We build take-out robots for injection moulders, and they keep asking for an air-powered gate nipper that rides on the robot's chuck plate and trims the part on its way out of the press. I'd plan on 3,000 a year. The moulding sits behind the blades, near their tips, and never lands in quite the same place. So once the robot stops, the nipper has to draw its blades back by up to 3 mm (the setter adjusts how far), press them flat on the part with at least 10 N, and then cut flush. The biggest gate is 3.5 mm across in soft plastic, say 25 MPa in shear, held halfway along the jaws. It has to go at 0.4 MPa of air.

Supply is filtered air at 0.4 to 0.5 MPa. Each nipper gets two 3/2 valves, with one 4 mm tube from each. If the air is dumped, the jaws must open and the blades must leave the part by themselves. It works at every shot, round the clock, at up to 50 °C beside the press, and I want 5 million shots before anything but blades and seals needs replacing.

Our chuck plates hold each tool with four M4 screws on a 30 by 20 mm pattern. They come through from behind and can stand 3 mm proud of the plate. The blades point straight away from the plate. Tools sit close together, so keep it within 100 mm along the plate (count anything that pokes out during the stroke), 32 mm wide and 75 mm high, and under 250 g. People do lean on these, so the body should take 100 N without bending. Setters must be able to change blades at the press with the nipper still on its plate.

The designer's answer:

**What the gate and the air supply ask for**

A 3.5 mm gate at 25 MPa needs 25 × π × 3.5²/4 = 240 N at the edges. Everything has to be sized at 0.4 MPa for force and at 0.5 MPa for strength. One tube per motion means single-acting cylinders with return springs, which also gives the safe state when air is dumped. The springs and seals then have to come out of the thrust budget.

**Cylinder along the plate, blades standing up**

The blades point away from the plate, so the cylinder can stand in line with them or lie flat. Upright, blades 46 mm long, a 5.8 mm piston head, its 12.2 mm stroke, 6.6 mm of floor and guide, and 3 mm each for the cam's root and an end wall make 77 mm, over the limit. I lay the cylinder down, with its axis 23 mm above the plate, and let a cam turn the motion through a right angle. The pivot is at 45 mm and the tips reach 65.5 mm.

**Where the 3 mm slide gets its force**

The whole body slides on an L-bracket. A separate slide cylinder of 120 mm² would have a 12.4 mm bore. Beside the barrel, with one more 1.5 mm wall, it makes the nipper 38 mm wide. Below the barrel it makes it 79 mm high. Both break the limits, so the slide cylinder goes inside the rear cap, in line with the cutting piston.

A hollow plunger is held to the bracket's upright. Air enters through it and pushes the cap, and so the body, toward the upright. Bore 15 and rod 8.5 give 120 mm², or 47 N at 0.4 MPa, rounded down. At full travel the spring takes 25 N, the seals about 7 N and the guide about 3 N, which leaves 12 N.

The plunger must not fight the guide. Its 8 mm stud floats in a 9 mm hole, between an E-clip and a rubber washer. The only guide is a steel T-shaped plate, 35 mm long, in a slot under the barrel. An M3 screw with a lock nut sets the travel.

**An oval piston that cannot turn**

The cutting piston needs about 470 mm². A round bore of 24.5 mm would fit the width, but its piston could turn and take the cam out of line with the blades. An oval bore of 21 × 27 mm has 472 mm², keeps the cam upright without a key and holds the barrel to 24 mm wide. The price is a broached bore. Thrust, rounded down, is 188 N at 0.4 MPa and 236 N at 0.5.

The piston is milled from acetal, so its seal groove has no parting line. Two skirts make it 16.8 mm long, and it is its own bearing. Its 0.15 mm of play covers the heat: 27 × (110 − 23) × 10⁻⁶ × 30 K = 0.07 mm against the aluminium.

**The cam's slope**

A forked cam squeezes the two blade tails together, 22 mm below the pivot. Springs and seals take about 39 N, so 150 N remains, 75 N per ramp. With greased steel (friction 0.1) a 13.5° ramp gives 75/tan(13.5° + 5.7°) = 215 N, less 7 N of friction on the cover. Times 22 mm, less about 0.15 N·m in the pivot, that is 4.4 N·m, or 300 N halfway along the jaws, 14.5 mm out.

At 20° the same sum gives under 225 N, which fails. At 8° the stroke grows by 8 mm, and barrel and projecting horns each grow with it, to about 104 mm overall. So 13.5° stays. A short 45° lead first closes the jaws to 3.5 mm at that point. Without it the stroke would be 14.7 mm instead of 12.2.

**Blades, pivot and cover**

The two halves are lapped on a 6 mm pin, whose head lies 0.15 mm below the flat backs so that they can touch the moulding. They are investment-cast in O1 tool steel, then milled, hardened and ground; casting suits their curved outline at this volume. At 0.5 MPa the jaw roots reach an estimated 720 MPa, still to be tested.

The tails meet the ramps on ground crowns of R12, so contact stays near the cylinder's axis as they swing. The cam is 16MnCr5, turned, milled, case-hardened and ground on its ramps. The cover is laser-cut and bent from 1.6 mm sheet, then case-hardened, because the tails slide on it. Its two windows let the horns out and the space in front of the piston breathe.

**Barrel, cap and bracket**

The barrel is an aluminium extrusion with its bore broached and burnished. In steel it would add about 60 g and take the nipper to 270 g. The cap is die-cast, with its bores and grooves machined. Plunger and plug are turned.

The bracket is 1.6 mm S355, bent once, with a gusset welded in at each side. Barrel, head plate and cap stand 1.6 mm clear of its floor, so screws standing 3 mm out of the chuck plate have 3.2 mm. Leaning forward on the body with 100 N at the axis bends the floor at the rear screw holes: 100 × 22.2/8.5 = 260 MPa, against 355. Leaning sideways at the top of the barrel puts about 190 N in each of the three M2 screws of the slide plate.

**Springs, seals and tubes**

All three springs are music wire. The hardest worked, round the cam, goes from 18 to 28 N and reaches about 740 MPa. Sliding O-rings are squeezed only 12 to 13 %, so that the springs can overcome them; static ones get 20 %. Two bought M5 push-in fittings take the tubes. The lower one stands still. The upper one moves with the body and passes over the rounded upright with 0.5 mm to spare.

**Building it and changing blades**

The plunger, its spring, the plug and a circlip go into the cap from the front, and the cap goes on the barrel. Piston with cam, return spring and head plate follow from the other end. Two M2 screws hold the head plate against the spring while the cover is off. The cover comes with blades and pin already on it. The body then slides onto the bracket from the front, and the plunger nut, stroke screw and fittings close the job.

To change blades, the setter first shuts off the air, then removes the pivot screw, pinches the pair shut and lifts it out upward with its pin and spring. Ramps, crowns, cover and pivot then get fresh lithium grease with molybdenum disulphide, the ramps by a thin brush through the cover's windows.

**Check against the brief**

- Gate of 3.5 mm at 0.4 MPa: met halfway along the jaws, 300 N for 240. The full force covers gates centred 14.3 to 18.3 mm from the pivot. Further out it falls below 240 N; further in the gate meets the weak lead. With poor grease (friction 0.15) only about 245 N is left halfway along the jaws, and less than 240 N at the middle of the cutting edge itself, 15.2 mm out. A tight piston seal takes 15 N, about 4 N more than the 39 N allows for, and together with poor grease that falls short halfway along the jaws too. So ramps, crowns, cover and pivot are greased afresh at every blade change, or sooner if the endurance test shows the grease failing before the edges; with good grease even the tight seal leaves about 290 N. Release waits for that test to confirm the interval.
- Slide: 3 mm, adjustable, met. Contact force 12 N for 10 by calculation with the slide level, a small margin and not yet shown: the seals' 7 N is an estimate, and when the slide draws upward the body's weight takes up to 2 N. It has to be measured that way up; if it falls short, the slide spring needs a lower rate.
- Flush cut: to be tested. The slide's play lets the tips nod by about 0.1/35 × 60 = 0.17 mm.
- Opening and return without air: to be tested. The springs hold 18 N at rest, against about 7 N in the slide's seals and 8 to 15 N in the piston's. Dry rings could stop either.
- Length 87.4 mm with the horns out and without the tubes, width 28, height 65.5: met. The tubes leave along the plate with 12.6 mm to turn in; the chosen tube's bend radius has to be checked against that, or the fittings become elbows.
- Mass 210 g: met.
- Air supply, tubes and M4 pattern: met. The floor gives each M4 only 2.3 turns, so tightening is limited to 2 N·m.
- 100 N on the body: forward at the axis, met by calculation. Sideways, and forward above the axis, to be tested, as the floor's bending round the M2 screws is not worked out; that sum is due before release.
- 50 °C: piston clearance met; seals to be tested.
- 5 million shots: to be tested.
- Blade change on the plate: met, with one screw. The tail pads meet after about 0.1 mm of wear on each edge, so worn blades are replaced.

design.py (build123d, millimetres) builds the pieces and their assembly, and ends with product, the parts list, where each made piece names the folder of its shop programs. Its other words: bodies: what moves as one, the first standing still; joins: how the copies of a body hold; joints: a tree, each at 0 in the pose drawn; flexible: thin and springy; stops: copies that meet at the end of a range; followers: pushed along until they touch; springs: their two ends; order: each copy with the way it comes from, and how far; show: about six seconds of the product at work; stands: false if it is held, hung or bolted down; mounted: what a wall, door or bench holds; yearly: how many are made in a year; spec: the ratings, loads, sizes and flows of such a product; drives: what moves each axis; tools: tool points with their payload. Part 1 of 2:

FILE: design.py
"""Sliding pneumatic gate nipper, horizontal pull type, 28 mm size.

x runs from the jaws to the fittings, with x = 0 on the barrel's front face; z = 0 is the bracket's underside.
Pieces that lie along the cylinder are built with Z along it, Y up and their origin on their own axis.
"""

from math import asin, atan2, cos, degrees, hypot, pi, radians, sin, sqrt, tan

from build123d import *


# Axes
AXIS_Z = 23  # cutting piston and slide cylinder
PIVOT_Y = 22  # jaw pivot above that axis
SLIDE_TRAVEL = 3
STROKE, OVERTRAVEL = 12.2, 1.5  # the overtravel takes up flexing and worn edges
LEAST_PRESSURE, PRESSURE = 0.4, 0.5  # MPa

# Sheet
SHEET = 1.6
BEND_R = 0.8
BEND_OUT = BEND_R + SHEET
RELIEF = 0.5

# Threads: tap drills and clearance holes
TAP_DRILL = {2: 1.6, 3: 2.5, 4: 3.3, 5: 4.2}
PITCH = {2: 0.4, 3: 0.5, 4: 0.7, 5: 0.8, 8: 0.75}
M2_CLEAR, M3_CLEAR = 2.2, 3.3
LEAD_IN = 0.3

# Barrel
BARREL_L = 38.5
BARREL_W = 24
BARREL_TOP = 15.5
FLOOR_GAP = 1.6  # barrel, head plate and cap stand clear of the floor, so that the mounting screws can pass right through it
BARREL_BOTTOM = SHEET + FLOOR_GAP - AXIS_Z
BARREL_R = 3
EDGE_R = 0.5
BORE_W, BORE_H = 21, 27  # oval bore, broached and burnished to Ra 0.4
BORE_LEAD_IN = 0.4
SCREW_PITCH_X, SCREW_PITCH_Y = 17.5, 25
BARREL_THREAD, BARREL_DRILL = 8, 10
PLATE_SCREW_PITCH, PLATE_SCREW_Y = 10.6, -14.2  # two M2 keep the head plate on against the piston spring while the cover is off
PLATE_SCREW_L, PLATE_THREAD, PLATE_DRILL = 6, 5.5, 7
LABEL_L, LABEL_H, LABEL_T, LABEL_R = 30.5, 17, 0.2, 1.5
LABEL_Z = 19

# Slide plate, greased, in the barrel's T-slot: the slide's only guide
RAIL_L, RAIL_X = 35, 21
RAIL_W, RAIL_NECK = 20, 12
RAIL_H, RAIL_HEAD = 5, 1.6
RAIL_SCREW, RAIL_SCREW_L, RAIL_SCREW_CLEAR, RAIL_SCREW_PITCH = 2, 6, 2.4, 13
RAIL_PLAY = 0.05  # a side, at the neck and above and below the head
SLOT_W = RAIL_W + 0.4
RAIL_SINK = 0.15  # of the screw heads in the bracket's underside: the tallest head of DIN 965 stays below the mounting face
SLOT_TOP = SHEET + RAIL_H + RAIL_PLAY - AXIS_Z
SLOT_HIGH = RAIL_HEAD + 2 * RAIL_PLAY

# Bracket
BRACKET_W = 28
FOLD_R = 1.5 * SHEET  # its stronger sheet takes a wider bend
FOLD_OUT = FOLD_R + SHEET
BRACKET_FRONT, BRACKET_REAR = 2, 60
UPRIGHT_X = BRACKET_REAR - SHEET
UPRIGHT_R = 7  # the upper fitting slides over it
MOUNT_X, MOUNT_PITCH_X, MOUNT_PITCH_Y = 30, 30, 20  # four M4 for the robot's chuck plate, at 2 N m; their ends may stand up to 1.5 above the floor
STOP_Z = 11.5  # stroke screw
STROKE_SCREW_L = 14
GUSSET_L, GUSSET_RISE, GUSSET_TIP, GUSSET_HEEL = 8, 8, 0.3, FOLD_R + 0.2
UPRIGHT_LEAN = degrees(atan2(BRACKET_W / 2, AXIS_Z - SHEET) - asin(UPRIGHT_R / hypot(BRACKET_W / 2, AXIS_Z - SHEET)))

# Rear cap
CAP_L, CAP_FLANGE, CAP_SKIRT = 9.5, 5.8, 2.8
CAP_DRAFT = 1
NOTCH_R = 3.4
BOSS_D, BOSS_END, BOSS_FILLET = 16, 15.6, 0.8
SPIGOT_L, SPIGOT_PLAY = 8, 0.1
SPIGOT_GROOVE_Z = -2.2
PORT_Y, PORT_SEAT_D, PORT_SEAT = 11.6, 7.6, 9.3  # M5 port of the cutting piston; the fitting's whole face lies on its seat
PORT_THREAD, PORT_DRILL = 4.8, 6.8
DUCT_Y, DUCT_D, DUCT_END = 10.2, 2.2, 3.6  # air duct from the port to the piston
VENT_D, VENT_Z = 1, 2.3
PLUG_BORE = 16  # takes the circlip and the plug's flange; the O-rings pass it and its groove without touching
SLIDE_BORE, SLIDE_BORE_END = 15, 8.3  # plug and plunger both seal in it
RING_LEAD_IN, RING_LEAD_ANGLE, RING_LEAD_R = 0.25, 20, 1  # its mouth to ISO 3601-2: wider a side, slope, and the round into the bore
RING_LEAD_L = RING_LEAD_IN / tan(radians(RING_LEAD_ANGLE))
COLLAR_BORE, COLLAR_BORE_END = 12.5, 10
ROD_BORE, ROD_LEAD_IN = 8.5, 0.2
RUN_PLAY = 0.06  # off the diameter of what runs in these bores

# Circlip DIN 472 16 x 1
CLIP_T, CLIP_LUG, CLIP_B, CLIP_HOLE, CLIP_GAP = 1, 3.8, 2, 1.7, 4.2
CLIP_GROOVE_D, CLIP_GROOVE_W, CLIP_EDGE = 16.8, 1.1, 1.1
CLIP_Z = CLIP_EDGE - SPIGOT_L

# O-ring grooves, measured from the bore; sliding rings are greased and squeezed less, so that the springs overcome them
OVAL_CORD, OVAL_GROOVE_W = 1.5, 2
CORD, GROOVE_W = 1, 1.4
STATIC = 0.8  # depth of a groove, in cords
PISTON_SQUEEZE, PLUNGER_SQUEEZE = 0.2, 0.12
CAP_GROOVE_DEEP, PISTON_GROOVE_DEEP = STATIC * OVAL_CORD, OVAL_CORD - PISTON_SQUEEZE
GROOVE_DEEP, PLUNGER_GROOVE_DEEP = STATIC * CORD, CORD - PLUNGER_SQUEEZE

# The plunger floats in a wide hole of the upright, between an E-clip DIN 6799 7 and a rubber washer: it pulls the body and doesn't guide it
E_CLIP_D, E_CLIP_OD, E_CLIP_T, E_CLIP_MOUTH, E_CLIP_GROOVE_W = 7, 14, 0.9, 6, 0.95
CUSHION_OD, CUSHION_T = 12, 1
NUT_OD, NUT_T, NUT_SLOT_W, NUT_SLOT_DEEP = 11, 2, 1.2, 0.8  # run up until the washer is just snug
STUD_D, STUD_FLOAT, STUD_PLAIN, STUD_CHAMFER = 8, 0.5, 2.3, 0.4  # M8 x 0.75; its play a side
SHOULDER_X = UPRIGHT_X - E_CLIP_T
STUD_L = BRACKET_REAR + CUSHION_T + NUT_T + STUD_CHAMFER - SHOULDER_X

# Plunger and plug
PLUNGER_HEAD, COLLAR_L, COLLAR_D = 3, 1.9, 10
ROD_L = SHOULDER_X - BARREL_L - COLLAR_BORE_END
PLUNGER_FRONT = -(ROD_L + COLLAR_L + PLUNGER_HEAD)
ROD_GROOVE_Z = -4.6
ROD_FLATS, ROD_FLATS_L = 7.2, 3  # they hold it while nut and fitting are tightened
AIRWAY_D, CROSS_HOLE_D = 2.5, 1.2
CROSS_HOLE_Z = -(ROD_L + COLLAR_L / 2)
AIRWAY_END = CROSS_HOLE_Z - 0.7
PLUNGER_THREAD, PLUNGER_DRILL = 4.6, 6.6
SEAT_D, PLUNGER_SEAT, PLUG_POCKET = 11.4, 1.6, 3  # seats of the slide spring
PLUG_L, PLUG_GROOVE_Z = 4.2, -1.5
PLUG_FLANGE_D, PLUG_FLANGE_T, PLUG_PLAY = 15.9, 1, 0.15  # the flange lies between its seat and the circlip, with this end play
PLUG_SEAT = CLIP_Z + CLIP_T + PLUG_FLANGE_T + PLUG_PLAY
PLUG_X = BARREL_L + CLIP_Z + CLIP_T + PLUG_L

# Head plate and front cover
COVER_DEEP = 8.2
COVER_X = -SHEET - COVER_DEEP
COVER_SHOULDER = 15.3
EAR_R, EAR_FLANK = 6.6, 32
EAR_FOOT = 10.5
TAB_L = 2.2
WINDOW_D, WINDOW_BAR, WINDOW_R = 19.4, 8.6, 0.8
CAM_HOLE = 17.8  # in the head plate, clear of the cam
COVER_HOLE = 3.2

# Countersunk screws DIN 965, cross recess H1
CSK_HEAD, CSK_HIGH, CSK_RIM = {2: 3.8, 3: 5.6}, {2: 1.2, 3: 1.6}, 0.25
CSK_D = CSK_HEAD[3]
RAIL_COUNTERSINK = CSK_HEAD[RAIL_SCREW] + 2 * (CSK_RIM + RAIL_SINK)

# Blades, drawn shut: Y from the pivot to the tip, Z from the flat back to the front
BLADE_T, BLADE_PLAY = 5.5, 0.05
HUB_R, LAP_R = 6.2, 6.8
LAP_FOOT_R, HEEL_FOOT_R, TAIL_ROOT_R = 0.5, 1.5, 1  # rounds at the foot of the lap's walls, outside the other hub; the larger ones where the tail leaves its hub
JAW_ROOT, JAW_TIP, TIP_W, FLANK_R = 8.5, 20.5, 1.3, 26
BEVEL, ROOT_R, EDGE_LAND = 33, 1.5, 0.05  # the edges meet on a ground land
OPENING = 6.4
JAW_GAP, JAW_HEEL = 0.25, 4.3
THROAT_R = 3  # the hub sweeps into the jaw in one arc, which runs out in the edge
THROAT_Y = sqrt((HUB_R + THROAT_R) ** 2 - (THROAT_R - JAW_GAP) ** 2)
EDGE_START = THROAT_Y + sqrt(THROAT_R**2 - (THROAT_R - JAW_GAP) ** 2)  # behind it the jaws stand apart
SHOULDER_GAP, SHOULDER_R, SHOULDER_OUT_R = 0.8, 1.5, 2  # the lap's wall turns round the jaw's shoulder, clear of the other half's throat, and runs out below the edge
JAW_LAP_R, JAW_FOOT_R = hypot(SHOULDER_GAP + SHOULDER_R, JAW_ROOT) - SHOULDER_R, 1  # under the jaw that wall stands further out, on a larger foot
TAIL_L, TAIL_W, TAIL_GAP, TAIL_HEEL = 25.5, 5.3, 0.5, 5.5
TAIL_NECK = 10
TAIL_PAD, PAD_GAP = 3, 0.2  # the edges take the cam's force; the pads meet only after 0.1 mm of wear on each
CROWN_Y, CROWN_W, CROWN_R = PIVOT_Y, 5.1, 12  # a ground cone, level with the piston's axis, that lies on the ramp across the tail's thickness
CROWN_RELIEF, CROWN_RUN, RUN_OUT_R = 3, 6.5, 8  # above it the tail falls back from the ramp
TAIL_RISE, TAIL_RISE_Y, TAIL_CHAMFER = 0.7, -18.5, 0.45  # the tail's end is thicker toward the cam
BLADE_SPRING_Y, POCKET_D, POCKET_FLOOR = -9.5, 3.3, 3.6
BLADE_X = COVER_X + SHEET + BLADE_PLAY + BLADE_T  # the flat back
SWING = degrees(asin(OPENING / 2 / JAW_TIP))
SINK_D, SINK_DEEP = 9.3, 1  # the pin's head lies below the flat back
PIN_D, PIN_PLAY, PIN_HEAD_D, PIN_HEAD_T = 6, 0.03, 9, 0.8
PIN_L = BLADE_T - SINK_DEEP + 2 * BLADE_PLAY
PIN_SOCKET, PIN_SOCKET_DEEP, PIVOT_SCREW_L = 3, 1.5, 5

# Piston
PISTON_L, PISTON_PLAY = 5.8, 0.15
PISTON_X = BARREL_L - SPIGOT_L - PISTON_L  # the face that the cam bears on
PISTON_GROOVE_Z = 2.9
SKIRT_L = PISTON_X - STROKE - OVERTRAVEL  # two skirts guide it; with no blades in, they stop it on the head plate
SKIRT_BORE, SKIRT_GAP = 20.6, 12
MORTISE_W, MORTISE_H, MORTISE_R, MORTISE_DEEP = 10, 12, 2.5, 3.3
RECESS_RIM, RECESS_DEEP = 2, 0.8

# Cam: a lead of 45 degrees brings the edges up to the largest gate, and the ramps do the cutting
CAM_D, CAM_SLOT, RAMP = 17, 6.5, 13.5
PROJECTION = 5  # of the horns beyond the cover, jaws shut
TENON_L, TENON_FILLET, TENON_PRESS = 3.1, 0.5, 0.08
CAM_FLANGE_D, CAM_FLANGE_T, CAM_FLANGE_R = 20, 0.8, 0.5  # the return spring bears on it, and keeps the cam on the piston
CAM_L = PISTON_X - (COVER_X - PROJECTION + STROKE)
SLOPE = tan(radians(RAMP))
CROWN_BACK = CROWN_W - (BLADE_T + TAIL_RISE - TAIL_CHAMFER) * SLOPE
TAIL_SPREAD = CROWN_Y * sin(radians(SWING)) + (CROWN_R - CROWN_W) * (1 - cos(radians(SWING)))
RAMP_STROKE = (STROKE - TAIL_SPREAD) / (1 - SLOPE)
KNEE = PISTON_X - (BLADE_X + TAIL_RISE - TAIL_CHAMFER) - STROKE + RAMP_STROKE  # where lead and ramp meet
KNEE_GAP = CROWN_BACK + RAMP_STROKE * SLOPE  # half the slot there
HORN_GAP = KNEE_GAP + CAM_L - KNEE
RAMP_ROOT = KNEE - (KNEE_GAP - CAM_SLOT / 2) / SLOPE
CAM_SLOT_END = RAMP_ROOT - 1  # centre of the slot's round bottom

# Coil springs of music wire; each works at every shot, and stays under 750 MPa with a range under 300: 1.2 or more on Goodman's line
BLADE_SPRING_OD = 2.7
BLADE_SPRING_DROP = -BLADE_SPRING_Y * cos(radians(SWING)) - (POCKET_FLOOR + TAIL_GAP) / 2 * sin(radians(SWING))
BLADE_SPRING_END = POCKET_FLOOR / cos(radians(SWING)) + (BLADE_SPRING_DROP - BLADE_SPRING_OD / 2) * tan(radians(SWING))
SLIDE_SPRING_X = PLUG_X - PLUG_POCKET
PISTON_SPRING = {"wire": 1.25, "outer": 20, "active_coils": 4.5, "free_length": 45, "fitted_length": PISTON_X - CAM_FLANGE_T}  # 18 to 28 N
SLIDE_SPRING = {"wire": 1, "outer": 11, "active_coils": 4.5, "free_length": 19.5,  # 18 to 25 N
                "fitted_length": SHOULDER_X + PLUNGER_FRONT + PLUNGER_SEAT - SLIDE_SPRING_X}
BLADE_SPRING = {"wire": 0.3, "outer": BLADE_SPRING_OD, "active_coils": 16, "free_length": 13.6, "fitted_length": 2 * BLADE_SPRING_END}  # 1.3 to 2.4 N

# Miniature push-in fitting, M5 x 0.8, for 4 mm tube
TUBE_D = 4
FITTING_D, FITTING_L = 7.2, 7.8
FITTING_THREAD = 3.5
RELEASE_D, RELEASE_T, RELEASE_GAP, RELEASE_SLEEVE = 8.2, 1, 0.4, 5.4

UP = (Align.CENTER, Align.CENTER, Align.MIN)
DOWN = (Align.CENTER, Align.CENTER, Align.MAX)
CORNERS = [(sx * SCREW_PITCH_X / 2, sy * SCREW_PITCH_Y / 2) for sy in (1, -1) for sx in (1, -1)]
MOUNT_HOLES = [(MOUNT_X + sx * MOUNT_PITCH_X / 2, sy * MOUNT_PITCH_Y / 2) for sx in (-1, 1) for sy in (-1, 1)]
PLATE_HOLES = [(side * PLATE_SCREW_PITCH / 2, PLATE_SCREW_Y) for side in (1, -1)]
RAIL_HOLES = [(k * RAIL_SCREW_PITCH, 0) for k in (-1, 0, 1)]


def aft(x, y=0, z=AXIS_Z):
    """The place of a piece whose Z points to the fittings."""
    return Location(Plane((x, y, z), x_dir=(0, 1, 0), z_dir=(1, 0, 0)))


def fore(x, y=0, z=AXIS_Z):
    """The place of a piece whose Z points away from the fittings."""
    return Location(Plane((x, y, z), x_dir=(0, -1, 0), z_dir=(-1, 0, 0)))


def oval(less=0):
    """The outline of the bore, smaller by `less` across."""
    with BuildSketch(mode=Mode.PRIVATE) as sketch:
        SlotOverall(BORE_H - less, BORE_W - less, rotation=90)
    return sketch.sketch


def body_outline(bottom=BARREL_BOTTOM):
    """The outline that barrel, head plate and cap share."""
    with BuildSketch(mode=Mode.PRIVATE) as sketch:
        with Locations((0, (BARREL_TOP + bottom) / 2)):
            Rectangle(BARREL_W, BARREL_TOP - bottom)
        fillet(sketch.vertices().group_by(Axis.Y)[-1], BARREL_R)
        fillet(sketch.vertices().group_by(Axis.Y)[0], EDGE_R)
    return sketch.sketch


def windows(d, bar, corner):
    """Two half-moons for the cam's horns, with a bar between them."""
    with BuildSketch(mode=Mode.PRIVATE) as sketch:
        Circle(d / 2)
        Rectangle(bar, d, mode=Mode.SUBTRACT)
        fillet(sketch.vertices().filter_by(lambda v: abs(v.Y) > 1), corner)
    return sketch.sketch


def turned(points):
    """A solid of revolution about Z from (radius, z) points."""
    with BuildPart(mode=Mode.PRIVATE) as part:
        with BuildSketch(Plane.XZ):
            Polygon(*points, align=None)
        revolve(axis=Axis.Z)
    return part.part


def blind_thread(d, thread, drill):
    """A blind tapped hole from z = 0 downward, with its drill's point."""
    r = TAP_DRILL[d] / 2
    return turned([(0, 0), (d / 2, 0), (d / 2, -thread), (r, -thread), (r, -drill), (0, -drill - r * tan(radians(20)))])


def groove(r, floor, z):
    """Four (radius, z) points of a 1 mm O-ring's groove, z rising."""
    return [(r, z - GROOVE_W / 2), (floor, z - GROOVE_W / 2), (floor, z + GROOVE_W / 2), (r, z + GROOVE_W / 2)]


def bend(centre, radius, start, angle, leg=0):
    """The section of a bend about `centre`, from the direction `start` through `angle`, and of the straight leg after it."""
    at = lambda r, a: (centre[0] + r * cos(radians(a)), centre[1] + r * sin(radians(a)))
    end, way = start + angle, 1 if angle > 0 else -1
    on = lambda p: (p[0] - way * leg * sin(radians(end)), p[1] + way * leg * cos(radians(end)))
    with BuildSketch(mode=Mode.PRIVATE) as sketch:
        with BuildLine():
            for r in (radius, radius + SHEET):
                ThreePointArc(at(r, start), at(r, start + angle / 2), at(r, end))
            Line(at(radius, start), at(radius + SHEET, start))
            inner, outer = at(radius, end), at(radius + SHEET, end)
            Polyline(*([inner, on(inner), on(outer), outer] if leg else [inner, outer]))
        make_face()
    return sketch.sketch


def make_bracket():
    half, floor_end, lean = BRACKET_W / 2, BRACKET_REAR - FOLD_OUT, radians(UPRIGHT_LEAN)
    with BuildPart() as bracket:
        with BuildSketch(Plane.XZ):
            add(bend((floor_end, FOLD_OUT), FOLD_R, -90, 90, AXIS_Z + UPRIGHT_R))
            with Locations((BRACKET_FRONT, 0)):
                Rectangle(floor_end - BRACKET_FRONT, SHEET, align=Align.MIN)
        extrude(amount=half, both=True)
        with BuildSketch(Plane.YZ):  # the upright tapers to a round top
            y, z = UPRIGHT_R * cos(lean), AXIS_Z + UPRIGHT_R * sin(lean)
            with BuildLine():
                Polyline((-y, z), (-half, SHEET), (-half, 0), (half, 0), (half, SHEET), (y, z))
                ThreePointArc((y, z), (0, AXIS_Z + UPRIGHT_R), (-y, z))
            make_face()
            with Locations((0, AXIS_Z)):
                Circle(STUD_D / 2 + STUD_FLOAT, mode=Mode.SUBTRACT)
            with Locations((0, STOP_Z)):
                Circle(3 / 2, mode=Mode.SUBTRACT)
        extrude(amount=BRACKET_REAR, dir=(1, 0, 0), mode=Mode.INTERSECT)
        with Locations(*MOUNT_HOLES):
            Hole(4 / 2)
        with Locations(*[Plane((RAIL_X + x, y, 0), z_dir=(0, 0, -1)) for x, y in RAIL_HOLES]):
            CounterSinkHole(RAIL_SCREW_CLEAR / 2, RAIL_COUNTERSINK / 2, SHEET, 90)
    return bracket.part


def make_gusset():
    """X along the floor and Y up the upright, from the corner between them."""
    with BuildPart() as gusset:
        with BuildSketch() as flat:
            Polygon((0, 0), (0, GUSSET_RISE), (-GUSSET_TIP, GUSSET_RISE), (-GUSSET_L, GUSSET_TIP), (-GUSSET_L, 0), align=None)
            fillet(flat.vertices().sort_by_distance((0, 0, 0))[0], GUSSET_HEEL)
        extrude(amount=SHEET)
    return gusset.part


def gusset_place(side):
    """It leans with the upright's edge, flush with it; the vee at its foot takes the weld."""
    lean = radians(UPRIGHT_LEAN)
    foot = Vector(UPRIGHT_X, side * (BRACKET_W / 2 - SHEET / cos(lean)), SHEET)
    return Location(foot, (90 + side * UPRIGHT_LEAN, 0, 0)) * Pos(0, 0, -SHEET if side > 0 else 0)


def make_slide_plate():
    with BuildPart() as plate:
        Box(RAIL_L, RAIL_NECK, RAIL_H, align=UP)
        with BuildSketch(Plane.XY.offset(RAIL_H - RAIL_HEAD)) as head:
            Rectangle(RAIL_L, RAIL_W)
            chamfer(head.vertices(), 1)  # leads the barrel on
        extrude(amount=RAIL_HEAD)
        with Locations(*[(x, y, RAIL_H) for x, y in RAIL_HOLES]):
            Hole(RAIL_SCREW / 2)
    return plate.part


def make_barrel():
    with BuildPart() as barrel:
        with BuildSketch():
            add(body_outline())
            add(oval(), mode=Mode.SUBTRACT)
            with Locations((0, SLOT_TOP)):  # T-slot
                Rectangle(SLOT_W, SLOT_HIGH, align=(Align.CENTER, Align.MAX), mode=Mode.SUBTRACT)
                Rectangle(RAIL_NECK + 2 * RAIL_PLAY, RAIL_H, align=(Align.CENTER, Align.MAX), mode=Mode.SUBTRACT)
        extrude(amount=BARREL_L)
        ends = barrel.faces().filter_by(Plane.XY)
        chamfer([edge for end in ends for edge in end.inner_wires().edges()], BORE_LEAD_IN)
        for end in (Plane.XY.offset(BARREL_L), Plane((0, 0, 0), x_dir=(1, 0, 0), z_dir=(0, 0, -1))):
            with Locations(*[Location(end) * Pos(x, y) for x, y in CORNERS]):
                add(blind_thread(3, BARREL_THREAD, BARREL_DRILL), mode=Mode.SUBTRACT)
        with Locations(*[Plane((x, y, 0), z_dir=(0, 0, -1)) for x, y in PLATE_HOLES]):
            add(blind_thread(2, PLATE_THREAD, PLATE_DRILL), mode=Mode.SUBTRACT)
    return barrel.part


def make_label():
    with BuildPart() as label:
        with BuildSketch():
            RectangleRounded(LABEL_L, LABEL_H, LABEL_R)
        extrude(amount=LABEL_T)
    return label.part


def cap_outside():
    """The faces of the cap that stay as cast."""
    with BuildPart(mode=Mode.PRIVATE) as cap:
        extrude(body_outline(-BARREL_TOP), amount=CAP_L, taper=CAP_DRAFT)
        with BuildSketch() as skirt:
            with Locations((0, BARREL_BOTTOM)):
                Rectangle(BARREL_W, -BARREL_BOTTOM - BARREL_TOP + 2, align=(Align.CENTER, Align.MIN))
            with Locations((0, SLOT_TOP + LEAD_IN)):  # it passes over the slide plate
                Rectangle(SLOT_W, 2 * RAIL_H, align=(Align.CENTER, Align.MAX), mode=Mode.SUBTRACT)
        extrude(amount=CAP_SKIRT, taper=CAP_DRAFT)
        with BuildSketch(Plane.XY.offset(CAP_FLANGE)):  # notches for the screw heads
            with Locations(*[(x + NOTCH_R * x / abs(x), y + NOTCH_R * y / abs(y)) for x, y in CORNERS]):
                RectangleRounded(4 * NOTCH_R, 4 * NOTCH_R, NOTCH_R - 1)
        notches = extrude(amount=CAP_L, taper=-CAP_DRAFT, mode=Mode.PRIVATE)
        for notch in notches.solids():
            add(notch.fillet(EDGE_R, notch.faces().sort_by(Axis.Z)[0].edges()), mode=Mode.SUBTRACT)
        with Locations((0, 0, CAP_L)):
            Cone(BOSS_D / 2, BOSS_D / 2 - (BOSS_END - CAP_L) * tan(radians(CAP_DRAFT)), BOSS_END - CAP_L, align=UP)
        rims = cap.edges().filter_by(GeomType.CIRCLE).filter_by(lambda e: abs(e.radius - BOSS_D / 2) < 0.3)
        fillet(rims, BOSS_FILLET)
    return cap.part


def make_rear_cap():
    plug, slide, collar, rod, clip = PLUG_BORE / 2, SLIDE_BORE / 2, COLLAR_BORE / 2, ROD_BORE / 2, CLIP_GROOVE_D / 2
    with BuildPart() as cap:
        add(cap_outside())
        extrude(oval(SPIGOT_PLAY), amount=-SPIGOT_L)
        chamfer(cap.faces().sort_by(Axis.Z)[0].edges(), LEAD_IN)
        with BuildSketch(Plane.XY.offset(SPIGOT_GROOVE_Z)):
            add(oval())
            add(oval(2 * CAP_GROOVE_DEEP), mode=Mode.SUBTRACT)
        extrude(amount=OVAL_GROOVE_W / 2, both=True, mode=Mode.SUBTRACT)
        with Locations((0, DUCT_Y, DUCT_END)):
            add(turned([(0, -SPIGOT_L - DUCT_END), (DUCT_D / 2, -SPIGOT_L - DUCT_END), (DUCT_D / 2, 0), (0, DUCT_D / 2 * tan(radians(20)))]), mode=Mode.SUBTRACT)
        with BuildSketch(Plane.XZ) as cylinder:  # slide cylinder
            Polygon((0, -SPIGOT_L), (plug + LEAD_IN, -SPIGOT_L), (plug, LEAD_IN - SPIGOT_L), (plug, CLIP_Z), (clip, CLIP_Z), (clip, CLIP_Z + CLIP_GROOVE_W),
                    (plug, CLIP_Z + CLIP_GROOVE_W), (plug, PLUG_SEAT), (slide + RING_LEAD_IN, PLUG_SEAT), (slide, PLUG_SEAT + RING_LEAD_L), (slide, SLIDE_BORE_END),
                    (collar, SLIDE_BORE_END), (collar, COLLAR_BORE_END), (rod + ROD_LEAD_IN, COLLAR_BORE_END), (rod, COLLAR_BORE_END + ROD_LEAD_IN),
                    (rod, BOSS_END), (0, BOSS_END), align=None)
            fillet(cylinder.vertices().sort_by_distance((slide, PLUG_SEAT + RING_LEAD_L, 0))[0], RING_LEAD_R)
        revolve(axis=Axis.Z, mode=Mode.SUBTRACT)
        with BuildSketch(Plane.XY.offset(PORT_SEAT)):  # the fitting's seat runs out at the top
            SlotCenterPoint((0, BARREL_TOP), (0, PORT_Y), PORT_SEAT_D)
        extrude(amount=BOSS_END, mode=Mode.SUBTRACT)
        with Locations((0, PORT_Y, PORT_SEAT)):
            add(blind_thread(5, PORT_THREAD, PORT_DRILL), mode=Mode.SUBTRACT)
        with Locations(*CORNERS):
            Hole(M3_CLEAR / 2)
        with Locations(Plane((0, 0, VENT_Z), z_dir=(-1, 0, 0))):
            Cylinder(VENT_D / 2, BARREL_W, align=UP, mode=Mode.SUBTRACT)
    return cap.part


def plunger_outline():
    """(radius, z) along the plunger's outside; z = 0 is the shoulder that bears on the E-clip."""
    head, rod, c = (SLIDE_BORE - RUN_PLAY) / 2, (ROD_BORE - RUN_PLAY) / 2, LEAD_IN
    back = PLUNGER_FRONT + PLUNGER_HEAD
    return [(head - c, PLUNGER_FRONT), (head, PLUNGER_FRONT + c), *groove(head, SLIDE_BORE / 2 - PLUNGER_GROOVE_DEEP, PLUNGER_FRONT + PLUNGER_HEAD / 2), (head, back),
            (COLLAR_D / 2, back), (COLLAR_D / 2, -ROD_L), (rod, -ROD_L), *groove(rod, ROD_BORE / 2 - PLUNGER_GROOVE_DEEP, ROD_GROOVE_Z), (rod, 0),
            (E_CLIP_D / 2, 0), (E_CLIP_D / 2, E_CLIP_GROOVE_W), (STUD_D / 2, E_CLIP_GROOVE_W), (STUD_D / 2, STUD_L - STUD_CHAMFER), (STUD_D / 2 - STUD_CHAMFER, STUD_L)]


def make_plunger():
    with BuildPart() as plunger:
        with BuildSketch(Plane.XZ):
            Polygon((0, PLUNGER_FRONT + PLUNGER_SEAT), (SEAT_D / 2, PLUNGER_FRONT + PLUNGER_SEAT), (SEAT_D / 2, PLUNGER_FRONT), *plunger_outline(),
                    (AIRWAY_D / 2, STUD_L), (AIRWAY_D / 2, AIRWAY_END), (0, AIRWAY_END - AIRWAY_D / 2 * tan(radians(20))), align=None)
        revolve(axis=Axis.Z)
        with Locations((0, 0, STUD_L)):
            add(blind_thread(5, PLUNGER_THREAD, PLUNGER_DRILL), mode=Mode.SUBTRACT)
        with Locations(*[(0, side * (ROD_FLATS / 2 + 1)) for side in (1, -1)]):
            Box(ROD_BORE, 2, ROD_FLATS_L, align=DOWN, mode=Mode.SUBTRACT)
        with Locations(Plane((0, 0, CROSS_HOLE_Z), z_dir=(0, 1, 0))):
            Hole(CROSS_HOLE_D / 2)
    return plunger.part


def make_plug():
    r, flange, shoulder = (SLIDE_BORE - RUN_PLAY) / 2, PLUG_FLANGE_D / 2, PLUG_FLANGE_T - PLUG_L
    with BuildPart() as plug:
        with BuildSketch(Plane.XZ):
            Polygon((0, -PLUG_L), (flange, -PLUG_L), (flange, shoulder), (r, shoulder), *groove(r, SLIDE_BORE / 2 - GROOVE_DEEP, PLUG_GROOVE_Z),
                    (r, -LEAD_IN), (r - LEAD_IN, 0), (SEAT_D / 2, 0), (SEAT_D / 2, -PLUG_POCKET), (0, -PLUG_POCKET), align=None)
        revolve(axis=Axis.Z)
    return plug.part


def make_head_plate():
    with BuildPart() as plate:
        with BuildSketch():
            add(body_outline())
            Circle(CAM_HOLE / 2, mode=Mode.SUBTRACT)
            with Locations(*PLATE_HOLES):
                Circle(M2_CLEAR / 2, mode=Mode.SUBTRACT)
            with Locations(*CORNERS):
                Circle(M3_CLEAR / 2, mode=Mode.SUBTRACT)
        extrude(amount=SHEET)
    return plate.part


def ear_outline():
    """Half the ear, from the shoulder to where its flank meets the round top."""
    flank, flat = radians(EAR_FLANK), BARREL_W / 2 - BEND_OUT
    x, y = EAR_R * cos(flank), PIVOT_Y + EAR_R * sin(flank)
    return [(flat, COVER_SHOULDER), (flat, COVER_SHOULDER + RELIEF), (EAR_FOOT, COVER_SHOULDER + RELIEF), (EAR_FOOT, y - (EAR_FOOT - x) / tan(flank)), (x, y)]


def make_front_cover():
    flat, ear = BARREL_W / 2 - BEND_OUT, ear_outline()
    with BuildPart() as cover:
        with BuildSketch():  # face, with bend reliefs at the shoulders
            with BuildLine():
                Polyline(*[(-x, y) for x, y in ear[::-1]], (-flat, -BARREL_TOP), (flat, -BARREL_TOP), *ear)
                ThreePointArc(ear[-1], (0, PIVOT_Y + EAR_R), (-ear[-1][0], ear[-1][1]))
            make_face()
        extrude(amount=SHEET)
        for side in (1, -1):
            with BuildSketch(Plane.XZ.offset(BARREL_TOP)):  # side flange
                add(bend((side * flat, BEND_OUT), BEND_R, -90, side * 90, COVER_DEEP - BEND_OUT))
            extrude(amount=BARREL_TOP + COVER_SHOULDER, dir=(0, 1, 0))
            with BuildSketch(Plane.XY.offset(BEND_OUT)):  # its tab, which follows the ear's flank
                add(bend((side * flat, COVER_SHOULDER), BEND_R, 90 - side * 90, side * EAR_FLANK, TAB_L))
            extrude(amount=COVER_DEEP - BEND_OUT, dir=(0, 0, 1))
        extrude(windows(WINDOW_D, WINDOW_BAR, WINDOW_R), amount=COVER_DEEP, dir=(0, 0, 1), mode=Mode.SUBTRACT)
        with Locations(*[Plane((x, y, 0), z_dir=(0, 0, -1)) for x, y in (*CORNERS, (0, PIVOT_Y))]):
            CounterSinkHole(COVER_HOLE / 2, CSK_D / 2, COVER_DEEP, 90)
    return cover.part


def blade_outline(side):
    """One half of the pair, with its jaw toward `side` and its tail on the other side of the pivot."""
    at = lambda *points: [(side * x, y) for x, y in points]
    throat = tuple(v * HUB_R / (HUB_R + THROAT_R) for v in (JAW_GAP - THROAT_R, THROAT_Y))  # where it leaves the hub
    with BuildSketch(mode=Mode.PRIVATE) as sketch:
        with BuildLine():  # jaw
            Polyline(*at((TIP_W, JAW_TIP), (0, JAW_TIP), (0, EDGE_START)))
            RadiusArc(*at((0, EDGE_START), throat), side * THROAT_R)
            Polyline(*at(throat, (0, 0), (HUB_R, 0), (HUB_R, JAW_ROOT)))
            RadiusArc(*at((HUB_R, JAW_ROOT), (TIP_W, JAW_TIP)), -side * FLANK_R)
        make_face()
        with BuildLine():  # tail, with its pad
            Polyline(*at((-TAIL_W, -TAIL_L), (-PAD_GAP, -TAIL_L), (-PAD_GAP, TAIL_PAD - TAIL_L), (-TAIL_GAP, TAIL_PAD + TAIL_GAP - TAIL_L), (-TAIL_GAP, 0),
                         (-HUB_R, 0), (-TAIL_W, -TAIL_NECK)), close=True)
        make_face()
        Circle(HUB_R)
        fillet(sketch.vertices().sort_by_distance((-side * TAIL_GAP, -HUB_R, 0))[0], TAIL_ROOT_R)
    return sketch.sketch


def jaw_lap_outline(side):
    """The lap's wall on the jaw's side of the pivot: round the other hub, then round the shoulder and out."""
    with BuildSketch(mode=Mode.PRIVATE) as sketch:
        Circle(JAW_LAP_R)
        with Locations((side * (SHOULDER_GAP - SHOULDER_OUT_R), JAW_ROOT)):
            Circle(SHOULDER_OUT_R)
        fillet(sketch.vertices().filter_by(lambda v: v.Y > JAW_HEEL and abs(hypot(v.X, v.Y) - JAW_LAP_R) < 0.01), SHOULDER_R)
    return sketch.sketch


def tail_taper(side):
    """What is taken off the tail's outside: it leans like the ramp, with a chamfer like the lead, round the crown and out toward the hub."""
    lean, back = CROWN_W - CROWN_BACK, -BLADE_T - TAIL_RISE
    outward = Vector(-side, 0, 0).rotate(Axis.Z, -side * CROWN_RELIEF)
    along = Vector(0, 1, 0).rotate(Axis.Z, -side * CROWN_RELIEF)
    centre = Vector(side * (CROWN_R - CROWN_W), -CROWN_Y, BLADE_T)
    start = centre + outward * CROWN_R
    with BuildPart(mode=Mode.PRIVATE) as taper:
        with BuildSketch(Plane(start, x_dir=-outward, z_dir=-side * along), mode=Mode.PRIVATE) as section:
            Polygon((-SLOPE, 1), (lean, back + TAIL_CHAMFER), (lean + 2 * TAIL_CHAMFER, back - TAIL_CHAMFER), (-3, back - TAIL_CHAMFER), (-3, 1), align=None)
        face = section.sketch.face()
        revolve(face, Axis(centre, (0, 0, side)), 30)
        extrude(face, CROWN_RUN, along)
        revolve(Pos(along * CROWN_RUN) * face, Axis(start + along * CROWN_RUN + outward * RUN_OUT_R, (0, 0, side)), 55)
    return taper.part


def blade_blank(side):
    """The half before its joint is cut: the jaw bevelled, the tail crowned where the cam's ramp bears."""
    with BuildPart(mode=Mode.PRIVATE) as blank:
        extrude(Pos(0, 0, -TAIL_RISE) * blade_outline(side), amount=BLADE_T + TAIL_RISE, dir=(0, 0, 1))
        with BuildSketch(Plane.YZ):  # flat back
            Polygon((TAIL_RISE_Y, -TAIL_RISE), (JAW_TIP, -TAIL_RISE), (JAW_TIP, 0), (TAIL_RISE_Y + 2 * TAIL_RISE, 0), align=None)
        extrude(amount=2 * HUB_R, both=True, mode=Mode.SUBTRACT)
        add(tail_taper(side), mode=Mode.SUBTRACT)
        with BuildSketch(Plane.XZ.offset(-JAW_ROOT)):  # bevel, with a round root
            Polygon(*[(side * x, EDGE_LAND + x * tan(radians(BEVEL))) for x in (-HUB_R, 2 * HUB_R)], (-side * HUB_R, 2 * BLADE_T), align=None)
        wedge = extrude(amount=JAW_TIP, dir=(0, 1, 0), mode=Mode.PRIVATE).solid()
        add(wedge.fillet(ROOT_R, [wedge.faces().sort_by(Axis.Y)[0].edges().sort_by(SortBy.LENGTH)[-1]]), mode=Mode.SUBTRACT)
    return blank.part


def blade(side, lap):
    """lap: the z from which half the thickness is cut away for the other half's hub."""
    foot = lambda cut: cut.faces().sort_by(Axis.Z)[0 if lap else -1].edges().sort_by(Axis.Y)
    with BuildPart() as half:
        add(blade_blank(side))
        with BuildSketch(Plane.XY.offset(lap)):  # lap joint: a round recess
            Circle(LAP_R)
        recess = extrude(amount=BLADE_T / 2, mode=Mode.PRIVATE).solid()
        add(recess.fillet(LAP_FOOT_R, foot(recess)), mode=Mode.SUBTRACT)
        with BuildSketch(Plane.XY.offset(lap)):  # and the way across, between the heels of jaw and tail
            with Locations((0, (JAW_HEEL - TAIL_HEEL) / 2)):
                Rectangle(4 * HUB_R, JAW_HEEL + TAIL_HEEL)
        way = extrude(amount=BLADE_T / 2, mode=Mode.PRIVATE).solid()
        way = way.fillet(HEEL_FOOT_R, foot(way)[:1])
        add(way.fillet(LAP_FOOT_R, foot(way)[-1:]), mode=Mode.SUBTRACT)
        with BuildSketch(Plane.XY.offset(lap)):  # and its wider wall under the jaw
            add(jaw_lap_outline(side))
        wall = extrude(amount=BLADE_T / 2, mode=Mode.PRIVATE).solid()
        add(wall.fillet(JAW_FOOT_R, foot(wall)).split(Plane.XZ, Keep.BOTTOM), mode=Mode.SUBTRACT)
        Hole(PIN_D / 2)
        if lap:  # the hub on the side of the flat back takes the pin's head
            Cylinder(SINK_D / 2, SINK_DEEP, align=UP, mode=Mode.SUBTRACT)
        with Locations(Plane((-side * POCKET_FLOOR, BLADE_SPRING_Y, BLADE_T / 2), z_dir=(side, 0, 0))):
            Cylinder(POCKET_D / 2, POCKET_FLOOR, align=UP, mode=Mode.SUBTRACT)
    return half.part


def make_near_blade():
    return blade(1, BLADE_T / 2)


def make_far_blade():
    return blade(-1, 0)


def make_pivot_pin():
    r, head, top, c = (PIN_D - PIN_PLAY) / 2, PIN_HEAD_D / 2, PIN_L + PIN_HEAD_T, LEAD_IN
    with BuildPart() as pin:
        with BuildSketch(Plane.XZ):
            Polygon((3 / 2, 0), (r - c, 0), (r, c), (r, PIN_L), (head, PIN_L), (head, top - c), (head - c, top), (3 / 2, top), align=None)
        revolve(axis=Axis.Z)
        with BuildSketch(Plane.XY.offset(top)):
            RegularPolygon(PIN_SOCKET / 2 + 0.01, 6, major_radius=False)
        extrude(amount=-PIN_SOCKET_DEEP, mode=Mode.SUBTRACT)
    return pin.part


def tenon_outline(more=0):
    """The outline of the piston's mortise, larger by `more` across."""
    with BuildSketch(mode=Mode.PRIVATE) as sketch:
        RectangleRounded(MORTISE_W + more, MORTISE_H + more, MORTISE_R + more / 2)
    return sketch.sketch


def make_cam():
    slot = CAM_SLOT / 2
    with BuildPart() as cam:
        Cylinder(CAM_D / 2, CAM_L, align=UP)
        chamfer(cam.faces().sort_by(Axis.Z)[-1].edges(), LEAD_IN)
        Cylinder(CAM_FLANGE_D / 2, CAM_FLANGE_T, align=UP)
        fillet(cam.faces().filter_by(Plane.XY).sort_by(Axis.Z)[1].inner_wires().edges(), CAM_FLANGE_R)
        extrude(tenon_outline(TENON_PRESS), amount=-TENON_L)
        chamfer(cam.faces().sort_by(Axis.Z)[0].edges(), LEAD_IN)
        fillet(cam.faces().filter_by(Plane.XY).filter_by_position(Axis.Z, -0.1, 0.1)[0].inner_wires().edges(), TENON_FILLET)
        with BuildSketch(Plane.XZ):  # fork
            with BuildLine():
                horn = [(slot, CAM_SLOT_END), (slot, RAMP_ROOT), (KNEE_GAP, KNEE), (HORN_GAP, CAM_L)]
                Polyline(*[(-x, z) for x, z in horn], *horn[::-1])
                ThreePointArc((slot, CAM_SLOT_END), (0, CAM_SLOT_END - slot), (-slot, CAM_SLOT_END))
            make_face()
        extrude(amount=CAM_D / 2, both=True, mode=Mode.SUBTRACT)
    return cam.part


def make_piston():
    with BuildPart() as piston:
        extrude(Pos(0, 0, -SKIRT_L) * oval(PISTON_PLAY), amount=SKIRT_L + PISTON_L)
        chamfer(piston.faces().filter_by(Plane.XY).edges(), LEAD_IN)
        with BuildSketch():  # the spring lies between the skirts
            Circle(SKIRT_BORE / 2)
            Rectangle(BORE_W, SKIRT_GAP)
        extrude(amount=-SKIRT_L, mode=Mode.SUBTRACT)
        with BuildSketch(Plane.XY.offset(PISTON_GROOVE_Z)):
            add(oval())
            add(oval(2 * PISTON_GROOVE_DEEP), mode=Mode.SUBTRACT)
        extrude(amount=OVAL_GROOVE_W / 2, both=True, mode=Mode.SUBTRACT)
        extrude(tenon_outline(), amount=MORTISE_DEEP, mode=Mode.SUBTRACT)
        chamfer(piston.faces().filter_by(Plane.XY).filter_by_position(Axis.Z, -0.1, 0.1)[0].inner_wires().edges(), TENON_FILLET)
        with BuildSketch(Plane.XY.offset(PISTON_L)):  # lets the air behind the whole piston at rest
            add(oval(2 * RECESS_RIM))
        extrude(amount=-RECESS_DEEP, mode=Mode.SUBTRACT)
    return piston.part


def coil(spring):
    with BuildPart() as tube:
        Cylinder(spring["outer"] / 2, spring["fitted_length"], align=UP)
        Hole(spring["outer"] / 2 - spring["wire"])
    return tube.part


def make_piston_spring():
    return coil(PISTON_SPRING)


def make_slide_spring():
    return coil(SLIDE_SPRING)


def make_blade_spring():
    return coil(BLADE_SPRING)


# Bought parts


def make_countersunk_screw(d, length):
    """DIN 965; z = 0 is the top of the head."""
    r, head = d / 2, CSK_HEAD[d] / 2
    with BuildPart() as screw:
        add(turned([(0, 0), (head, 0), (head, -CSK_RIM), (r, r - head - CSK_RIM), (r, 0.3 - length), (r - 0.3, -length), (0, -length)]))
        for plane in (Plane.XZ, Plane.YZ):
            with BuildSketch(plane):
                Polygon((-r - 0.1, 0), (-0.4, -r - 0.2), (0.4, -r - 0.2), (r + 0.1, 0), align=None)
            extrude(amount=0.35, both=True, mode=Mode.SUBTRACT)
        with BuildSketch():
            Rectangle(1.35, 1.35, rotation=45)
        extrude(amount=-1.2, taper=15, mode=Mode.SUBTRACT)
    return screw.part


def socket_screw(outline, top, key, deep):
    with BuildPart() as screw:
        add(turned(outline))
        with BuildSketch(Plane.XY.offset(top)):
            RegularPolygon(key / 2, 6, major_radius=False)
        extrude(amount=-deep, mode=Mode.SUBTRACT)
    return screw.part


def make_cap_screw():
    """ISO 4762 M3 x 12"""
    return socket_screw([(0, -12), (1.15, -12), (1.5, -11.65), (1.5, 0), (2.75, 0), (2.75, 2.7), (2.5, 3), (0, 3)], 3, 2.5, 1.65)


def make_head_plate_screw():
    """ISO 4762 M2 x 6"""
    return socket_screw([(0, -PLATE_SCREW_L), (0.75, -PLATE_SCREW_L), (1, 0.25 - PLATE_SCREW_L), (1, 0), (1.9, 0), (1.9, 1.8), (1.75, 2), (0, 2)], 2, 1.5, 1.1)


def make_stroke_screw():
    """ISO 4026 M3 x 14"""
    return socket_screw([(0, -STROKE_SCREW_L), (1.15, -STROKE_SCREW_L), (1.5, 0.35 - STROKE_SCREW_L), (1.5, 0), (0, 0)], 0, 1.5, 2)


def make_lock_nut():
    """ISO 4032 M3"""
    with BuildPart() as nut:
        with BuildSketch():
            RegularPolygon(5.5 / 2, 6, major_radius=False)
        extrude(amount=2.4)
        add(turned([(1.5, 0), (2.74, 0), (3.2, 0.34), (3.2, 2.06), (2.74, 2.4), (1.5, 2.4)]), mode=Mode.INTERSECT)
    return nut.part


def make_e_clip():
    with BuildPart() as clip:
        with BuildSketch():
            Circle(E_CLIP_OD / 2)
            Circle(E_CLIP_D / 2, mode=Mode.SUBTRACT)
            Rectangle(E_CLIP_OD, E_CLIP_MOUTH, align=(Align.MIN, Align.CENTER), mode=Mode.SUBTRACT)
        extrude(amount=E_CLIP_T)
    return clip.part


def make_rubber_washer():
    with BuildPart() as washer:
        Cylinder(CUSHION_OD / 2, CUSHION_T, align=UP)
        Hole(STUD_D / 2)
    return washer.part


def make_plunger_nut():
    r, R, c = STUD_D / 2, NUT_OD / 2, 0.15
    with BuildPart() as nut:
        add(turned([(r + c, 0), (R - LEAD_IN, 0), (R, LEAD_IN), (R, NUT_T - LEAD_IN), (R - LEAD_IN, NUT_T), (r + c, NUT_T), (r, NUT_T - c), (r, c)]))
        with Locations((0, 0, NUT_T)):
            Box(NUT_OD, NUT_SLOT_W, NUT_SLOT_DEEP, align=DOWN, mode=Mode.SUBTRACT)
    return nut.part


def make_circlip():
    outer = CLIP_GROOVE_D / 2
    reach, across = outer - CLIP_LUG + CLIP_HOLE, CLIP_GAP / 2 + CLIP_HOLE
    turn = asin(across / reach)
    with BuildPart() as ring:
        with BuildSketch() as flat:
            Circle(outer + CLIP_B)
            with Locations((0, -0.2 * CLIP_B)):
                Circle(outer - 0.8 * CLIP_B, mode=Mode.SUBTRACT)
            with Locations(Rot(0, 0, degrees(turn)) * Pos(-CLIP_GAP / 4, -outer)):
                Rectangle(2 * CLIP_HOLE + CLIP_GAP / 2, 2 * CLIP_LUG)
            mirror(about=Plane.YZ)
            Circle(outer, mode=Mode.INTERSECT)
            Rectangle(CLIP_GAP, 2 * outer, align=(Align.CENTER, Align.MAX), mode=Mode.SUBTRACT)
            fillet(flat.vertices(), 0.2 * CLIP_B)
            with Locations(*[(side * across, -reach * cos(turn)) for side in (-1, 1)]):
                Circle(CLIP_HOLE / 2, mode=Mode.SUBTRACT)
        extrude(amount=CLIP_T)
    return ring.part


def make_o_ring(mean):
    """A ring of 1 mm cord as it lies in its groove, `mean` across the middle of its cord."""
    with BuildPart() as ring:
        Torus(mean / 2, CORD / 2)
    return ring.part


def make_oval_o_ring(groove_deep):
    """A round ring 22 x 1.5, as it lies in its oval groove."""
    path = oval(groove_deep).face().outer_wire()
    with BuildPart() as ring:
        with BuildSketch(Plane(path @ 0, z_dir=path % 0)):
            Circle(OVAL_CORD / 2)
        sweep(path=path)
    return ring.part


def make_fitting_body():
    r, sleeve, tube, bore = FITTING_D / 2, RELEASE_SLEEVE / 2, TUBE_D / 2 + 0.05, AIRWAY_D / 2
    with BuildPart() as body:
        add(turned([(bore, -FITTING_THREAD), (2.1, -FITTING_THREAD), (2.5, 0.4 - FITTING_THREAD), (2.5, 0), (r - 0.2, 0), (r, 0.2), (r, FITTING_L - 0.2),
                    (r - 0.2, FITTING_L), (sleeve, FITTING_L), (sleeve, FITTING_L - 1.9), (sleeve + 0.3, FITTING_L - 1.9), (sleeve + 0.3, FITTING_L - 3),
                    (tube, FITTING_L - 3), (tube, 0.8), (bore, 0.8)]))
        with BuildSketch(Plane.XY.offset(0.8)):  # it is driven by a key, from inside
            RegularPolygon(bore + 0.01, 6, major_radius=False)
        extrude(amount=-2.5, mode=Mode.SUBTRACT)
    return body.part


def make_fitting_collar():
    r, sleeve, tube, under = RELEASE_D / 2, RELEASE_SLEEVE / 2, TUBE_D / 2 + 0.05, FITTING_L + RELEASE_GAP
    with BuildPart() as collar:
        add(turned([(tube, FITTING_L - 2.5), (sleeve, FITTING_L - 2.5), (sleeve + 0.3, FITTING_L - 1.9), (sleeve, FITTING_L - 1.9),
                    (sleeve, under), (r, under), (r, under + RELEASE_T - 0.3),
                    (r - 0.3, under + RELEASE_T), (tube + 0.3, under + RELEASE_T), (tube, under + RELEASE_T - 0.3)]))
    return collar.part

CAP_X = BARREL_L
PIVOT_Z = AXIS_Z + PIVOT_Y
FITTING_PLACES = [(SHOULDER_X + STUD_L, 0, AXIS_Z), (CAP_X + PORT_SEAT, 0, AXIS_Z + PORT_Y)]
BLADE_SPRING_MID = (BLADE_X - BLADE_T / 2, PIVOT_Z - BLADE_SPRING_DROP)

if __name__ == "__main__":
    cover_screw, rail_screw, cap_screw = make_countersunk_screw(3, 16), make_countersunk_screw(RAIL_SCREW, RAIL_SCREW_L), make_cap_screw()
    fitting_body, fitting_collar, gusset, plate_screw = make_fitting_body(), make_fitting_collar(), make_gusset(), make_head_plate_screw()
    assembly = Compound(children=[
        Location() * make_bracket(),  # Bracket-1
        *[gusset_place(side) * gusset for side in (-1, 1)],  # Gusset
        Pos(RAIL_X, 0, SHEET) * make_slide_plate(),  # Slide plate-1
        *[Pos(RAIL_X + x, y, RAIL_SINK) * Rot(180, 0, 0) * rail_screw for x, y in RAIL_HOLES],  # Slide plate screw
        aft(SHOULDER_X) * Rot(0, 0, -90) * make_plunger(),  # Plunger-1
        aft(SHOULDER_X) * Rot(0, 0, -90) * make_e_clip(),  # E-clip-1
        aft(BRACKET_REAR) * make_rubber_washer(),  # Rubber washer-1
        aft(SHOULDER_X + PLUNGER_FRONT + PLUNGER_HEAD / 2) * make_o_ring(SLIDE_BORE - PLUNGER_GROOVE_DEEP),  # Plunger O-ring-1
        aft(SHOULDER_X + ROD_GROOVE_Z) * make_o_ring(ROD_BORE - PLUNGER_GROOVE_DEEP),  # Rod O-ring-1
        aft(BRACKET_REAR + CUSHION_T) * make_plunger_nut(),  # Plunger nut-1
        aft(CAP_X + CAP_L + SLIDE_TRAVEL + STROKE_SCREW_L, 0, STOP_Z) * make_stroke_screw(),  # Stroke screw-1
        aft(BRACKET_REAR, 0, STOP_Z) * make_lock_nut(),  # Lock nut-1
        *[aft(*place) * fitting_body for place in FITTING_PLACES],  # Fitting body
        *[aft(*place) * fitting_collar for place in FITTING_PLACES],  # Fitting collar
        aft(0) * make_barrel(),  # Barrel-1
        Location(Plane.XZ.shift_origin((BARREL_L / 2, 0, LABEL_Z)).offset(BARREL_W / 2)) * make_label(),  # Label-1
        aft(CAP_X) * make_rear_cap(),  # Rear cap-1
        *[aft(CAP_X + CAP_FLANGE, y, AXIS_Z + z) * cap_screw for y, z in CORNERS],  # Cap screw
        aft(CAP_X + SPIGOT_GROOVE_Z) * make_oval_o_ring(CAP_GROOVE_DEEP),  # Cap O-ring-1
        aft(PLUG_X) * make_plug(),  # Plug-1
        aft(PLUG_X + PLUG_GROOVE_Z) * make_o_ring(SLIDE_BORE - GROOVE_DEEP),  # Plug O-ring-1
        aft(CAP_X + CLIP_Z) * make_circlip(),  # Circlip-1
        aft(SLIDE_SPRING_X) * make_slide_spring(),  # Slide spring-1
        aft(PISTON_X) * make_piston(),  # Piston-1
        aft(PISTON_X + PISTON_GROOVE_Z) * make_oval_o_ring(PISTON_GROOVE_DEEP),  # Piston O-ring-1
        fore(PISTON_X) * make_cam(),  # Cam-1
        aft(0) * make_piston_spring(),  # Piston spring-1
        aft(-SHEET) * make_head_plate(),  # Head plate-1
        *[fore(-SHEET, y, AXIS_Z + z) * plate_screw for y, z in PLATE_HOLES],  # Head plate screw
        aft(COVER_X) * make_front_cover(),  # Front cover-1
        *[fore(COVER_X - CSK_RIM, y, AXIS_Z + z) * Rot(0, 0, 20) * cover_screw for y, z in CORNERS],  # Cover screw
        fore(COVER_X - CSK_RIM, 0, PIVOT_Z) * Rot(0, 0, 20) * make_countersunk_screw(3, PIVOT_SCREW_L),  # Pivot screw-1
        aft(COVER_X + SHEET, 0, PIVOT_Z) * make_pivot_pin(),  # Pivot pin-1
        fore(BLADE_X, 0, PIVOT_Z) * Rot(0, 0, -SWING) * make_near_blade(),  # Near blade-1
        fore(BLADE_X, 0, PIVOT_Z) * Rot(0, 0, SWING) * make_far_blade(),  # Far blade-1
        Location((BLADE_SPRING_MID[0], -BLADE_SPRING_END, BLADE_SPRING_MID[1]), (-90, 0, 0)) * make_blade_spring(),  # Blade spring-1
    ])


def thread(d, start, end, male=False):
    return {"male": male, "d": d, "pitch": PITCH[d], "from": start, "to": end}


def countersunk(d, length):
    return {"bought": f"countersunk screw DIN 965 M{d}x{length}, cross recess, with locking patch", "material": "steel", "finish": "nickel",
            "threads": [thread(d, [0, 0, -CSK_HIGH[d]], [0, 0, -length], True)]}


def o_ring(size):
    return {"bought": f"O-ring {size}, NBR 70", "material": "rubber NBR", "finish": "black rubber"}


def copies(name, count):
    return [f"{name}-{k + 1}" for k in range(count)]


FITTING = "miniature push-in pneumatic fitting M5 with sealing ring, 4 mm tube, straight, round body, 10 bar"
FRONT, REAR, ABOVE = [-1, 0, 0], [1, 0, 0], [0, 0, 1]
CUT_AREA = pi * BORE_W**2 / 4 + BORE_W * (BORE_H - BORE_W)
SLIDE_AREA = pi * (SLIDE_BORE**2 - ROD_BORE**2) / 4
CUT_FORCE, SLIDE_FORCE = int(LEAST_PRESSURE * CUT_AREA), int(LEAST_PRESSURE * SLIDE_AREA)
CUT_PEAK, SLIDE_PEAK = int(PRESSURE * CUT_AREA), int(PRESSURE * SLIDE_AREA)
HAND_FORCE = 100
GATE_FORCE = 25 * pi * 3.5**2 / 4  # a soft gate of 3.5 mm at 25 MPa
EDGE_MIDDLE = (JAW_ROOT + JAW_TIP) / 2
MOUTHS = [[x + FITTING_L, y, z] for x, y, z in FITTING_PLACES]

product = {
    "name": "Sliding pneumatic gate nipper, 28 mm size",
    "yearly": 3000,
    "pieces": {
        "Bracket": {"folder": "bracket", "material": "structural steel S355", "finish": "chrome",
                    "threads": [thread(3, [UPRIGHT_X, 0, STOP_Z], [BRACKET_REAR, 0, STOP_Z]), *[thread(4, [x, y, 0], [x, y, SHEET]) for x, y in MOUNT_HOLES]]},
        "Gusset": {"folder": "gusset", "material": "structural steel S355", "finish": "chrome"},
        "Slide plate": {"folder": "slide_plate", "material": "steel C45", "finish": "blackened steel",
                        "threads": [thread(RAIL_SCREW, [x, y, 0], [x, y, RAIL_H]) for x, y in RAIL_HOLES]},
        "Plunger": {"folder": "plunger", "material": "stainless steel 303", "finish": "stainless steel",
                    "threads": [thread(STUD_D, [0, 0, STUD_PLAIN], [0, 0, STUD_L], True), thread(5, [0, 0, STUD_L - PLUNGER_THREAD], [0, 0, STUD_L])]},
        "Barrel": {"folder": "barrel", "material": "aluminium 6063-T6", "finish": "#1276c8 anodised aluminium"},
        "Label": {"folder": "label", "material": "PET", "finish": "#f2f2ee plastic"},
        "Rear cap": {"folder": "rear_cap", "material": "aluminium A380", "finish": "black paint"},
        "Plug": {"folder": "plug", "material": "brass C360", "finish": "brass"},
        "Piston": {"folder": "piston", "material": "acetal (POM)", "finish": "white plastic"},
        "Cam": {"folder": "cam", "material": "case-hardening steel 16MnCr5", "finish": "blackened steel"},
        "Head plate": {"folder": "head_plate", "material": "steel DC01", "finish": "chrome"},
        "Front cover": {"folder": "front_cover", "material": "steel DC01", "finish": "chrome"},
        "Pivot pin": {"folder": "pivot_pin", "material": "case-hardening steel 16MnCr5", "finish": "steel"},
        "Near blade": {"folder": "near_blade", "material": "tool steel O1", "finish": "#58595c steel"},
        "Far blade": {"folder": "far_blade", "material": "tool steel O1", "finish": "#58595c steel"},
        "Piston spring": {"folder": "piston_spring", "material": "spring steel", "finish": "steel"},
        "Slide spring": {"folder": "slide_spring", "material": "spring steel", "finish": "steel"},
        "Blade spring": {"folder": "blade_spring", "material": "spring steel", "finish": "steel"},
        "Slide plate screw": countersunk(RAIL_SCREW, RAIL_SCREW_L),
        "Pivot screw": countersunk(3, PIVOT_SCREW_L),
        "Cover screw": countersunk(3, 16),
        "Cap screw": {"bought": "ISO4762 M3x12", "finish": "blackened steel"},
        "Head plate screw": {"bought": f"ISO4762 M2x{PLATE_SCREW_L}", "finish": "blackened steel"},
        "Stroke screw": {"bought": f"ISO4026 M3x{STROKE_SCREW_L}", "finish": "blackened steel"},
        "Lock nut": {"bought": "ISO4032 M3", "finish": "nickel"},
        "Plunger nut": {"bought": "slotted round panel nut M8x0.75, 11 wide, 2 thick", "material": "steel", "finish": "blackened steel",
                        "threads": [thread(STUD_D, [0, 0, 0], [0, 0, NUT_T])]},
        "E-clip": {"bought": f"DIN6799 {E_CLIP_D}", "finish": "blackened spring steel"},
        "Rubber washer": {"bought": "flat rubber washer 8 x 12 x 1, NBR 70", "material": "rubber NBR", "finish": "black rubber"},
        "Circlip": {"bought": "bore circlip DIN 472 16 x 1, groove 16.8 x 1.1", "material": "spring steel", "finish": "blackened spring steel", "grams": 0.6, "flexible": True},
        "Plunger O-ring": o_ring("13 x 1"),
        "Rod O-ring": o_ring("6.5 x 1"),
        "Plug O-ring": o_ring("13 x 1"),
        "Cap O-ring": o_ring("22 x 1.5"),
        "Piston O-ring": o_ring("22 x 1.5"),
        "Fitting body": {"bought": FITTING, "material": "brass", "finish": "nickel", "grams": 2, "threads": [thread(5, [0, 0, 0], [0, 0, -FITTING_THREAD], True)]},
        "Fitting collar": {"bought": FITTING, "material": "acetal (POM)", "finish": "black plastic", "grams": 0.1},
    },
    "bodies": {
        "bracket": ["Bracket-1"],
        "body": ["Barrel-1", "Label-1", "Rear cap-1", *copies("Cap screw", 4), "Cap O-ring-1", "Plug-1", "Plug O-ring-1", "Circlip-1", "Fitting body-2", "Fitting collar-2",
                 "Head plate-1", *copies("Head plate screw", 2), "Front cover-1", *copies("Cover screw", 4), "Pivot screw-1", "Pivot pin-1", "Piston spring-1", "Slide spring-1"],
        "piston": ["Piston-1", "Piston O-ring-1", "Cam-1"],
        "near jaw": ["Near blade-1", "Blade spring-1"],
        "far jaw": ["Far blade-1"],
    },
    # The head plate screws, the cap screws and the plunger nut also take medium threadlocker, which is not listed
    "joins": [
        *[[gusset, "Bracket-1", "weld"] for gusset in copies("Gusset", 2)],  # TIG, to floor and upright in a square jig, dressed flush
        ["Cam-1", "Piston-1", "press"],  # it only locates: air, tails and return spring all push it home
        ["Label-1", "Barrel-1", "glue"],
        ["Circlip-1", "Rear cap-1", "snap"],  # it is closed with pliers and let into its groove
    ],
    "joints": [
        {"name": "slide", "type": "slide", "on": "bracket", "moves": "body", "at": [CAP_X + CAP_L, 0, AXIS_Z], "axis": REAR, "range": [0, SLIDE_TRAVEL]},
        {"name": "cut", "type": "slide", "on": "body", "moves": "piston", "at": [PISTON_X, 0, AXIS_Z], "axis": FRONT, "range": [0, STROKE]},
        {"name": "near jaw", "type": "hinge", "on": "body", "moves": "near jaw", "at": [BLADE_SPRING_MID[0], 0, PIVOT_Z], "axis": FRONT, "range": [0, SWING]},
        {"name": "far jaw", "type": "hinge", "on": "body", "moves": "far jaw", "at": [BLADE_SPRING_MID[0], 0, PIVOT_Z], "axis": REAR, "range": [0, SWING]},
    ],
